We supply tools to maintenance fitters and want our own pair of combination pliers: one hand tool to grip, turn and cut.
The fitters carry it all day and use it in damp workshops, never on live circuits.

1. It cuts medium-hard steel wire up to 1.6 mm, which takes about 2,800 N across the edges, with no more than 600 N of squeeze. The user may lay the wire wherever the tool cuts best. Our test rig squeezes 95 mm behind the pivot; use that point for all hand forces.
2. With the tool lying on a flat surface, the cut end stands no more than 2.5 mm above it.
3. The nose holds sheet and wire down to 0.2 mm thick. A squeeze of 300 N gives at least 500 N at the tip.
4. The tip opens at least 30 mm, worked by the fingers of the same hand.
5. It holds and turns rod and tube from 6 to 16 mm across.
6. The closed head enters an opening of 30 x 12 mm.
7. The closed tool fits our pouch pocket: 200 mm long, 60 mm wide and 15 mm deep. It weighs no more than 250 g.
8. Each handle has a soft surface at least 95 mm long, for a gloved hand, that doesn't slide or turn.
9. A squeeze of 600 N leaves no permanent bend or dent, whatever is in the jaws.
10. It lasts 10,000 cuts of the largest wire without a crack or a notched edge. The joint never needs tightening.
11. Fitters wipe and oil their tools, so an oil film counts as rust protection.
12. We need 50,000 a year.

The maker is a general hand-tool factory with machining, grinding, presswork, heat treatment and plastics moulding, and regular suppliers of castings, forgings, sintered parts, springs, fasteners, headed parts and coatings.

## Design

## What the squeeze has to do

With the hand 95 mm behind the pivot, two needs fix the lever arms:

- Nose: 300 × 95 / 500 = 57 mm at most from pivot to tip. I take 50.5 mm, which gives 564 N.
- Cutter: 600 × 95 / 2,800 = 20 mm at most from pivot to wire.

The pivot load is close to its worst when a 1.6 mm wire is pushed home against the joint, 12.8 mm from the axis, and doesn't give. The jaw force is 600 × 95 / 12.8 = 4,450 N. With the hand's 600 N, the pivot carries about 5,050 N.

## Where each job sits on the jaw

The cutter needs the most force, so it goes next to the joint. The hollow for rod follows, then the flat teeth and a plain land at the tip. Each lever runs from a jaw on one side to a handle on the other.

| Choice | Taken | Alternative | Why it loses |
|---|---|---|---|
| Cutter's place | 12 to 27 mm from the pivot | In the hollow's place, at 33.5 mm | 2,800 × 33.5 / 95 = 987 N of squeeze |
| Leverage | One pivot | Compound levers | One pivot already gives 3,800 N at 15 mm; more joints add weight and play |
| Joint | Two half-thickness discs | Box joint, one lever through the other | Three layers of 4 mm in the 12 mm allowed, and a lever to thread through; its second shear plane isn't needed |
| Edges | Meet in line | Pass like scissors | Side force would pry the joint apart |
| Pivot | Shouldered rivet | M8 screw | Four turns of thread in a 5 mm disc, and every swing tries to turn it |
| Covers | Moulded on | Pushed-on sleeves | They must pass a bent handle, and only friction holds them |

## Keeping both jaws in one plane

The head is 10 mm thick and 26.5 mm wide. Each lever is cut to half thickness at the joint, where a disc 24 mm across lies in the other lever's recess with 0.3 mm round the rim. The disc faces carry the twist of the tool directly, with oil between them.

The recess corner has a 0.76 mm radius, which alone would foul the other disc's rim by about 0.1 mm. A groove 0.35 mm deep round each joint face sinks the corner clear. It shows as a slightly wider seam.

Seen from the pivot, the outer corners of heel and shoulder each lie 21° off the line square to the tool's length, so the tool opens 42°. Their flanks aim 1 mm past the pivot and so touch at their outer ends, away from the roots.

## A pivot that swings but can't work loose

The rear lever turns on a 9.96 mm journal in a 10 mm bore. The journal ends in a shoulder that bears on the front lever, so setting the rivet doesn't clamp the joint. End play is 0.05 mm: 0.03 between the discs and 0.02 under the round head.

The 8 mm tail is spread into a countersink with three dents. Friction on the journal, at a coefficient of 0.12, is 0.12 × 5,050 × 4.98 = 3,000 N·mm, and the dents hold against it by shape. Shear in the tail is 5,050 / 50.3 = 100 MPa.

## Edges, hollow and teeth

- **Edges:** a 75° wedge with a 0.25 mm land tolerates some sideways play. The edges lie 1 mm below one face, for close trimming: at 1.7 mm the cut end would stand 3.0 mm up, 0.5 mm too high. The bevel toward that face is 30° and the one behind 45°; the other way round, the 3 mm blade would lose up to 0.8 mm. A pocket behind them lets the offcut out. On the rear lever a rounded slot runs the pocket out into the recess, so no feather edge is left there.
- **Hollow:** it is 12 mm long, with five notches in each jaw. Two neighbouring teeth of each jaw touch the rod, so it is held on four lines.
- **Nose:** ten meshing teeth at 0.85 mm pitch, then a 2.5 mm land. The lands stay 0.03 mm apart, so the edges meet first.

## Handles that bend less than they yield

The worst handle section is near x = -23 mm, 8.1 mm wide and 9.3 mm thick with rounded corners. Taken as an ellipse, which is on the safe side, the stress is 600 × 72 / (0.098 × 9.3 × 8.1²) = 720 MPa. The steel's core yields at about 900 MPa.

## Materials and making

At 50,000 tools a year, 100,000 levers justify forging dies. Both levers share one forging, turned over about its long axis.

| Piece | Material | Process | What it asks of the shape |
|---|---|---|---|
| Front and rear half | 42CrMo4, quenched and tempered to 34 HRC | Forge, mill, drill, broach teeth, induction harden, grind, polish | 6° draft on the handles; radii in inside corners; teeth straight through the jaw |
| Rivet | 23MnB4 | Cold head from wire, harden all but the tail, grind, set | No undercuts; a soft tail |
| Grip, two per tool | Soft PVC | Mould over the handle | Parting in the middle plane, 1° draft, even wall |

One induction zone gives a 56 HRC skin, 1 mm deep, from the nose to 55 mm behind the pivot. It covers edges, teeth, joint and handle roots. Dipping the handles would also coat them, but a dipped coat thins out at the mouth.

Forgings, headed rivet blanks and PVC are bought in; no finished part is.

## Order of assembly

1. Lay a finished front and rear half together, each disc in the other's recess.
2. Push the rivet in from the rear half's face until its shoulder bears.
3. Spread the tail and grind it flush.
4. Work the joint free and check the edges against the light.
5. Degrease and prime the handles, then mould on the grips.
6. Oil, make a test cut and pack.

## Check against the brief

| Need | Verdict |
|---|---|
| 1. Cut 1.6 mm wire | Met close to the pivot: 2,800 × 15 / 95 = 442 N at 15 mm, about 463 N with friction. Beyond about 19.5 mm it takes more than 600 N |
| 2. Cut end 2.5 mm | Met by the sum: the tool rests on its grips, which are thicker than the head and hold its face about 1.3 mm up, so the cut end stands 1.3 + 1.0 = 2.3 mm up. With the head pressed down it is about 1.4 mm. To be measured on a cut wire once grips are moulded |
| 3. Nose | Met: 0.03 mm gap, 564 N |
| 4. Opening 30 mm | Met at the tip: 36 mm. One-handed use is to be tested: the handles then stand about 115 mm apart over the grips, a long reach. If gloved fingers can't span it, the handles must be set closer together |
| 5. Rod 6 to 16 mm | Met for size; 16 mm needs about 22° of opening. Hold against turning to be tested |
| 6. Head 30 x 12 mm | Met: 26.5 x 10 mm |
| 7. Pouch and mass | Met: 175 x 52 x 12.4 mm; 205 g (handles 97, grips 13, head and rivet 95) |
| 8. Soft surface | Met for length: 109 mm. Bond to be tested |
| 9. 600 N without damage | Handles met. Missed in the head: small spots at the shoulder roots yield, and the rear blade yields on something uncuttable pushed home. With the edges 1.7 mm deep it would just reach its yield; at 1 mm the load lies 0.5 mm off the middle of the 3 mm blade instead of 0.2 mm, and the peak stress is (1 + 6 × 0.5 / 3) / (1 + 6 × 0.2 / 3) = 1.43 times as high. The roots need a larger radius, which may take some of the 6 mm of spare opening, and the blade must be thicker on its face side, within the 12 mm allowed for the head; the cut end stays 2.3 mm up, as the tool still rests on its grips. Another 1 mm behind the edges instead would put the load 1 mm off the middle of a 4 mm blade and leave ((1 + 6 × 1 / 4) / 4) / ((1 + 6 × 0.5 / 3) / 3) = 0.94 of the stress; both sizes have to be worked out for 600 N |
| 10. 10,000 cuts | To be tested, and in doubt: a crack could start at the shoulder roots after some thousands of full cuts. Each cut also takes the rear blade to about 1.43 × 2,800 / 4,450 = 0.9 of its yield. The new root radius and blade thickness have to be worked out for 10,000 cuts before the test. The dents keep the rivet from turning loose |
| 11. Rust | Met with oil; neglected steel will rust |
| 12. 50,000 a year | To be tested: the processes suit the volume, but the output isn't proved yet |

The shoulder roots stay open: they have only a 0.5 mm radius, ending in a sharp corner at the recess, and must be rounder before release. Two trade-offs remain. The rivet is flush only after levelling at the bench. And once the edges have worn by 0.01 to 0.02 mm together, the nose lands touch first and need dressing; the cutting test must show whether that comes within 10,000 cuts, and if so the gap at the nose must be wider.

The model that follows still lacks two changes, and both hold up its release:

- rounder shoulder roots (needs 9 and 10)
- a thicker rear blade (needs 9 and 10)

design.py (build123d, millimetres) builds the pieces and their assembly, and ends with product, the parts list, where each made piece names the folder of its shop programs. Its other words: bodies: what moves as one, the first standing still; joins: how the copies of a body hold; joints: a tree, each at 0 in the pose drawn; holds_by: the pair that keeps a setting, or hand, or load; stops: copies that meet at the end of a range; order: each copy with the way it comes from, and how far; show: about six seconds of the product at work; stands: false if it is held, hung or bolted down; set: formed after fitting; yearly: how many are made in a year; spec: the ratings, loads, sizes and flows of such a product.

FILE: design.py
"""Combination pliers, 175 mm: two forged halves on a flush rivet, with PVC grips.

Each half lies flat about its pivot: jaw toward +X and +Y, handle toward -X and -Y, joint disc above Z = 0.
"""
from functools import cache
from math import cos, radians, sin, tan

from build123d import *


# Head
THICK, HEAD_Y = 10, 13.25  # thickness, and half the width
NOSE_X, NOSE_Y = 50.5, 3.2
NOSE_TAPER = 1.5  # degrees on each face, from the cutter forward
CREST_X = 19  # where the jaw's back turns toward the nose
FACET_ANGLE, FACET_AT_NOSE = 45, 0.7
NECK_X, NECK_Y, NECK_R = -15, 2.6, 1  # the neck's end, inner flank and root
WAIST_X = -20  # where the neck's flats have run out

# Joint
DISC_R, DISC_GAP, ROOT_R = 12, 0.3, 0.5
SWING = 42  # the notch between heel and shoulder, and so the opening
STOP_SET = 1  # heel and shoulder aim this far past the pivot, so that they stop on their outer ends, clear of the roots
DISC_PLAY = 0.03  # with the play under the rivet's head, 0.05 of end play
FLOOR_R = 0.76  # in the corner of every recess, pocket and bevel
RELIEF_W = 3.2  # a groove that sinks the recess's corner clear of the other disc
RELIEF_DEPTH = 0.35  # takes in the cutter's corner, and so opens the seam between the discs' rims a little

# Rivet
SEAT_D = 12
DENT_R, DENT_DEPTH, LOBE_R = 2, 0.9, 2.5  # three dents keep the rivet still in the front half
SINK_ANGLE, SINK_DEPTH = 90, 2.2  # the lobed seat is a countersink
SINK_D = 13  # the round countersink in the rear half
SHANK_D, SHANK_CHAMFER = 8, 0.2
BORE_D, RIVET_PLAY = 10, 0.04

# Teeth
PIPE_X, PIPE_L, PIPE_Y = 33.5, 12, 3.2  # the pipe grip's middle, length and half height
PIPE_NOTCHES, PIPE_R, PIPE_STEP, PIPE_TOOTH = 5, 14, 10, 1.6  # the notches lie on an arc, PIPE_STEP degrees apart
TEETH, TOOTH_PITCH, TOOTH_H, TOOTH_GAP = 10, 0.85, 0.4, 0.25
NOSE_GAP = 0.03  # a hairline, so that the cutting edges meet first

# Cutter
EDGE_X, EDGE_Z, FACE_BEVEL = 29, 4, 30
EDGE_LAND, BACK_BEVEL = 0.25, 45  # the wider angle lies behind the edge, to keep the blade thick
BEVEL_REACH = 4.5  # of each bevel's cut, up its slope from the edge
POCKET_Y, POCKET_R, FLOOR_Z = 3, 2.5, 2
RUNOUT_X = 9  # where the cuts that open into the recess run out
UNDERCUT_X, UNDERCUT_Y, UNDERCUT_Z = 16.5, 5, -0.4  # the far end and the floor's middle of the rear pocket's run-out
UNDERCUT_TILT = 4  # so that its cutter passes under the disc

# Handle and grip in sections: x, middle y, width, thickness, corner radius
FORGE_DRAFT = 6
CORE = [
    (-14, -7.9, 13.4, 11.6, 1), (-16, -8, 13.2, 11.6, 1.2), (-18, -8.3, 10.4, 10.4, 2.2), (-20, -8.7, 8.6, 9.6, 3),
    (-23, -9.3, 8.1, 9.3, 3.2), (-30, -10.8, 7.8, 9.3, 3.2), (-45, -14.2, 7.8, 9.3, 3.2), (-60, -17.4, 7.8, 9.3, 3.2),
    (-75, -19.9, 7.6, 9.2, 3.2), (-88, -20.7, 7.4, 9.1, 3.2), (-100, -20.1, 7.2, 8.8, 3.1), (-110, -19, 7, 8.6, 3),
    (-117, -18.1, 6.8, 8.4, 2.9), (-120, -17.8, 5.8, 7, 2.4), (-122, -17.6, 3.6, 4.4, 1.5), (-122.7, -17.5, 1.4, 1.7, 0.6)]
GRIP_DRAFT = 1  # moulded on instead of dipped
GRIP = [  # the mouth keeps a full wall where a dipped coat thins out
    (-15.5, -7.9, 12.4, 11.8, 1), (-16.3, -7.9, 13, 12.3, 1.4), (-18, -8.2, 12.8, 12.4, 2.4), (-20, -8.7, 11.4, 12.2, 3.8),
    (-23, -9.3, 10.7, 12, 4.6), (-30, -10.8, 10.5, 12, 4.7), (-45, -14.2, 10.5, 12, 4.7), (-60, -17.4, 10.5, 12, 4.7),
    (-75, -19.9, 10.4, 12, 4.7), (-88, -20.7, 10.3, 12, 4.7), (-100, -20.1, 10.2, 11.8, 4.6), (-110, -19, 10, 11.6, 4.5),
    (-117, -18.1, 9.8, 11.4, 4.4), (-121, -17.7, 8, 9.4, 3.6), (-123.5, -17.5, 4.8, 5.6, 2.1), (-124.5, -17.4, 1.8, 2, 0.8)]

HAND_X, HAND_N = -95, 600  # the hardest squeeze of a cut

FRONT, REAR = 1, -1  # the face of each half, +Z or -Z, on which its cutter lies
FACE_Z, JOINT_Z = THICK / 2, DISC_PLAY / 2
RECESS_R = DISC_R + DISC_GAP
RELIEF_X = RECESS_R - RELIEF_W / 2
LAND_X = PIPE_X + PIPE_L / 2 + TEETH * TOOTH_PITCH  # where the plain land of the nose starts
HEEL_SLOPE = tan(radians(SWING / 2))
JAW_BACK = [(NOSE_X, NOSE_Y), (CREST_X, HEAD_Y), (HEAD_Y * HEEL_SLOPE, HEAD_Y)]  # nose, crest, heel
PIVOT_Z = max(width / 2 - y for _, y, width, _, _ in GRIP)


def facet_plane():
    """The long facet on the upper corner of the jaw: it meets the face on a line from the nose to the heel."""
    nose = Vector(NOSE_X, NOSE_Y - FACET_AT_NOSE, FACE_Z)
    line = Axis(nose, Vector(*JAW_BACK[-1], FACE_Z) - nose)
    return Plane(nose, x_dir=line.direction, z_dir=Vector(0, 0, 1).rotate(line, FACET_ANGLE))


def pipe_teeth():
    """Notches and the teeth between them, in turn."""
    points = []
    for k in range(1 - PIPE_NOTCHES, PIPE_NOTCHES):
        radius, angle = PIPE_R - PIPE_TOOTH * (k % 2), radians(k * PIPE_STEP / 2)
        points.append((PIPE_X + radius * sin(angle), PIPE_Y - PIPE_R + radius * cos(angle)))
    return points


def tooth_line(side):
    """The pipe grip, the fine teeth, which mesh with the other half's, and the land at the nose."""
    fine = [(PIPE_X + PIPE_L / 2 + k * TOOTH_PITCH / 2, (TOOTH_GAP - side * (-1) ** k * TOOTH_H) / 2) for k in range(2 * TEETH)]
    return [(PIPE_X - PIPE_L / 2, 0), *pipe_teeth(), *fine, (LAND_X, NOSE_GAP / 2), (NOSE_X, NOSE_GAP / 2)]


def head_outline(side):
    """Disc, jaw and neck, seen from the face."""
    with BuildSketch() as outline:
        Circle(DISC_R)
        Polygon((STOP_SET, 0), *tooth_line(side), *JAW_BACK, align=None)
        Polygon((-STOP_SET, 0), (-STOP_SET - NECK_Y, -NECK_Y), (NECK_X, -NECK_Y), (NECK_X, -HEAD_Y), (-HEAD_Y * HEEL_SLOPE, -HEAD_Y), align=None)
        roots = {ROOT_R: [(0, DISC_R), (0, -DISC_R), *pipe_teeth()[::2]], NECK_R: [(-DISC_R, -NECK_Y)], DISC_GAP: [(DISC_R, 0)]}
        for radius, places in roots.items():
            fillet([outline.vertices().sort_by_distance(near)[0] for near in places], radius)
    return outline.sketch


def slot(start, half_width):
    """An outline along the cutting edge, from x = start to the edge's end."""
    with BuildSketch() as outline, Locations((start, 0)):
        RectangleRounded(EDGE_X - start, 2 * half_width, POCKET_R, align=(Align.MIN, Align.CENTER))
    return outline.sketch


def pockets(side):
    """Floor and outline of each step of the pocket behind the edge; it stops at the disc"""
    if side == REAR:
        return [(Plane.XY.offset(-FLOOR_Z), slot(DISC_R, POCKET_Y))]
    down = Plane.XY.rotated((180, 0, 0))
    return [(down.offset(-JOINT_Z), slot(RUNOUT_X, POCKET_Y)), (down.offset(-FLOOR_Z), slot(DISC_R, POCKET_Y))]


def bevels(side):
    """Floor and outline of the back bevel and the face bevel. They run up to the disc; on the rear half the face bevel runs out in the recess."""
    cuts = []
    for way, angle, start in ((-1, BACK_BEVEL, DISC_R), (1, FACE_BEVEL, DISC_R if side == FRONT else RUNOUT_X)):
        normal = 0, -sin(radians(angle)), way * side * cos(radians(angle))
        cuts.append((Plane((0, 0, side * (EDGE_Z + way * EDGE_LAND / 2)), x_dir=(1, 0, 0), z_dir=normal), slot(start, BEVEL_REACH)))
    return cuts


def undercuts(side):
    """Floor and outline of the rounded slot by which the rear half's pocket runs out into the recess, with no feather edge"""
    if side == FRONT:
        return []
    with BuildSketch() as outline, Locations((RUNOUT_X, 0)):
        SlotOverall(UNDERCUT_X - RUNOUT_X, RELIEF_W, align=(Align.MIN, Align.CENTER))
    return [(Plane(Location((0, UNDERCUT_Y, UNDERCUT_Z), (90 + UNDERCUT_TILT, 0, 0))), outline.sketch)]


def lobed_outline():
    with BuildSketch() as outline:
        Circle(SEAT_D / 2)
        with PolarLocations(SEAT_D / 2 - DENT_DEPTH + DENT_R, 3):
            Circle(DENT_R, mode=Mode.SUBTRACT)
        fillet(outline.vertices(), LOBE_R)
    return outline.sketch


def lofted(rows, draft):
    """A smooth bar through rounded sections that lean in from the parting at Z = 0."""
    with BuildPart() as bar:
        for x, y, width, thick, corner in rows:
            with BuildSketch(Plane.YZ.offset(x)) as section:
                with Locations((y, 0)):
                    Trapezoid(width, thick / 2, 90 - draft, align=(Align.CENTER, Align.MIN))
                mirror(about=Plane.XZ)
                fillet([v for v in section.vertices() if abs(v.Y) > thick / 4], corner)
        loft()
    return bar.part


@cache
def handle():
    """The forged handle, with the flats of the neck running out in it."""
    end, wide = GRIP[-1][0], -PIVOT_Z
    with BuildPart() as part:
        add(lofted(CORE, FORGE_DRAFT))
        with BuildSketch():
            Polygon((NECK_X, -NECK_Y), (end, -NECK_Y), (end, wide), (WAIST_X, wide), (WAIST_X, -HEAD_Y), (NECK_X, -HEAD_Y), align=None)
        extrude(amount=FACE_Z, both=True, mode=Mode.INTERSECT)
    return part.part


def half(side):
    """What the two halves share: all but the rivet's seat."""
    with BuildPart() as part:
        extrude(head_outline(side), amount=FACE_Z)
        split(bisect_by=facet_plane(), keep=Keep.BOTTOM)
        split(bisect_by=Plane(Location((EDGE_X, 0, FACE_Z), (0, NOSE_TAPER, 0))), keep=Keep.BOTTOM)
        mirror(about=Plane.XY)  # the far face has the same facet and taper
        with BuildSketch(Plane.XZ):  # the recess for the other half's disc
            with Locations((0, JOINT_Z)):
                Rectangle(RELIEF_X, THICK, align=(Align.MIN, Align.MAX))
            with Locations((RELIEF_X, JOINT_Z + RELIEF_DEPTH)):
                RectangleRounded(RELIEF_W, THICK, FLOOR_R, align=(Align.CENTER, Align.MAX))
        revolve(axis=Axis.Z, mode=Mode.SUBTRACT)
        for floor, outline in pockets(side) + bevels(side) + undercuts(side):
            with BuildPart(mode=Mode.SUBTRACT) as cut:
                extrude(floor * outline, amount=2 * THICK)
                fillet(cut.faces().sort_by(Axis(floor.origin, floor.z_dir))[0].edges(), FLOOR_R)
        add(handle())
    return part.part


def lobed_sink():
    with BuildPart() as part:
        with BuildSketch(Plane.XY.offset(FACE_Z)):
            add(lobed_outline())
        extrude(amount=-SINK_DEPTH, taper=SINK_ANGLE / 2)
    return part.part


def make_front_half():
    with BuildPart() as part:
        add(half(FRONT))
        Hole(SHANK_D / 2)
        mouth = [e for e in part.edges().filter_by(GeomType.CIRCLE) if abs(e.radius - SHANK_D / 2) < 0.01]
        chamfer(min(mouth, key=lambda e: e.center().Z), SHANK_CHAMFER)  # leads the rivet in, and clears the radius at its shoulder
        add(lobed_sink(), mode=Mode.SUBTRACT)
    return part.part


def make_rear_half():
    with BuildPart() as part:
        add(half(REAR))
        with Locations((0, 0, FACE_Z)):
            CounterSinkHole(BORE_D / 2, SINK_D / 2, counter_sink_angle=SINK_ANGLE)
    return part.part


def journal_line():
    """Radius and height along the rivet's round head and journal, up to its shoulder."""
    head, journal = (SINK_D - RIVET_PLAY) / 2, (BORE_D - RIVET_PLAY) / 2
    return [(head, -FACE_Z), (journal, (head - journal) / tan(radians(SINK_ANGLE / 2)) - FACE_Z), (journal, JOINT_Z)]


def make_rivet():
    """As set: the shoulder bears on the front half, and the tail fills its lobed countersink."""
    with BuildPart() as part:
        with BuildSketch(Plane.XZ):
            Polygon((0, -FACE_Z), *journal_line(), (SHANK_D / 2, JOINT_Z), (SHANK_D / 2, FACE_Z), (0, FACE_Z), align=None)
        revolve(axis=Axis.Z)
        add(lobed_sink())
    return part.part


def make_grip():
    with BuildPart() as part:
        add(lofted(GRIP, GRIP_DRAFT))
        add(handle(), mode=Mode.SUBTRACT)
    return part.part


if __name__ == "__main__":
    front = Pos(0, 0, PIVOT_Z) * Rot(90, 0, 0)
    rear = front * Rot(180, 0, 0)
    grip = make_grip()
    assembly = Compound(children=[
        front * make_front_half(),  # Front half-1
        rear * make_rear_half(),  # Rear half-1
        front * make_rivet(),  # Rivet-1
        front * grip,  # Grip-1
        rear * grip,  # Grip-2
    ])

product = {
    "name": "Combination pliers 175 mm",
    "yearly": 50000,
    "pieces": {
        "Front half": {"folder": "front_half", "material": "alloy steel 42CrMo4", "finish": "polished steel"},
        "Rear half": {"folder": "rear_half", "material": "alloy steel 42CrMo4", "finish": "polished steel"},
        "Rivet": {"folder": "rivet", "material": "bolt steel 23MnB4", "finish": "polished steel", "set": True},
        "Grip": {"folder": "grip", "material": "PVC", "finish": "#d8101e plastic"},  # a soft, plasticised grade
    },
    "bodies": {"front": ["Front half-1", "Rivet-1", "Grip-1"], "rear": ["Rear half-1", "Grip-2"]},
    "joins": [["Rivet-1", "Front half-1", "stake"],
              ["Grip-1", "Front half-1", "overmould"], ["Grip-2", "Rear half-1", "overmould"]],
    "joints": [{"name": "open", "type": "hinge", "on": "front", "moves": "rear", "at": [0, 0, PIVOT_Z], "axis": [0, 1, 0],
                "range": [0, SWING], "holds_by": "hand"}],
    "stops": [{"joint": "open", "at": at, "between": ["Rear half-1", "Front half-1"]} for at in (0, SWING)],  # edge on edge; heels on shoulders
    "order": [
        {"put": ["Front half-1"]},
        {"put": ["Rear half-1"], "from": [0, 1, 0], "travel": 20},
        {"put": ["Rivet-1"], "from": [0, 1, 0], "travel": 20},  # set, then levelled with the face while the handles are still bare
        {"put": ["Grip-1"], "from": [-1, 0, 0], "travel": 120},  # the grips don't slide on: each is moulded in place on its handle
        {"put": ["Grip-2"], "from": [-1, 0, 0], "travel": 120},
    ],
    "show": [{"move": {"open": SWING}, "seconds": 1.5}, {"move": {"open": 0}, "seconds": 1.5},
             {"move": {"open": SWING / 2}, "seconds": 1.5}, {"move": {"open": 0}, "seconds": 1}],
    "stands": False,  # held in the hand
    "spec": {"size": [175, None, 52], "grams": 205,
             "loads": [{"on": "Grip-1", "newtons": HAND_N, "way": [0, 0, 1], "at": [HAND_X, 0, 0]},
                       {"on": "Grip-2", "newtons": HAND_N, "way": [0, 0, -1], "at": [HAND_X, 0, 2 * PIVOT_Z]}]},
}
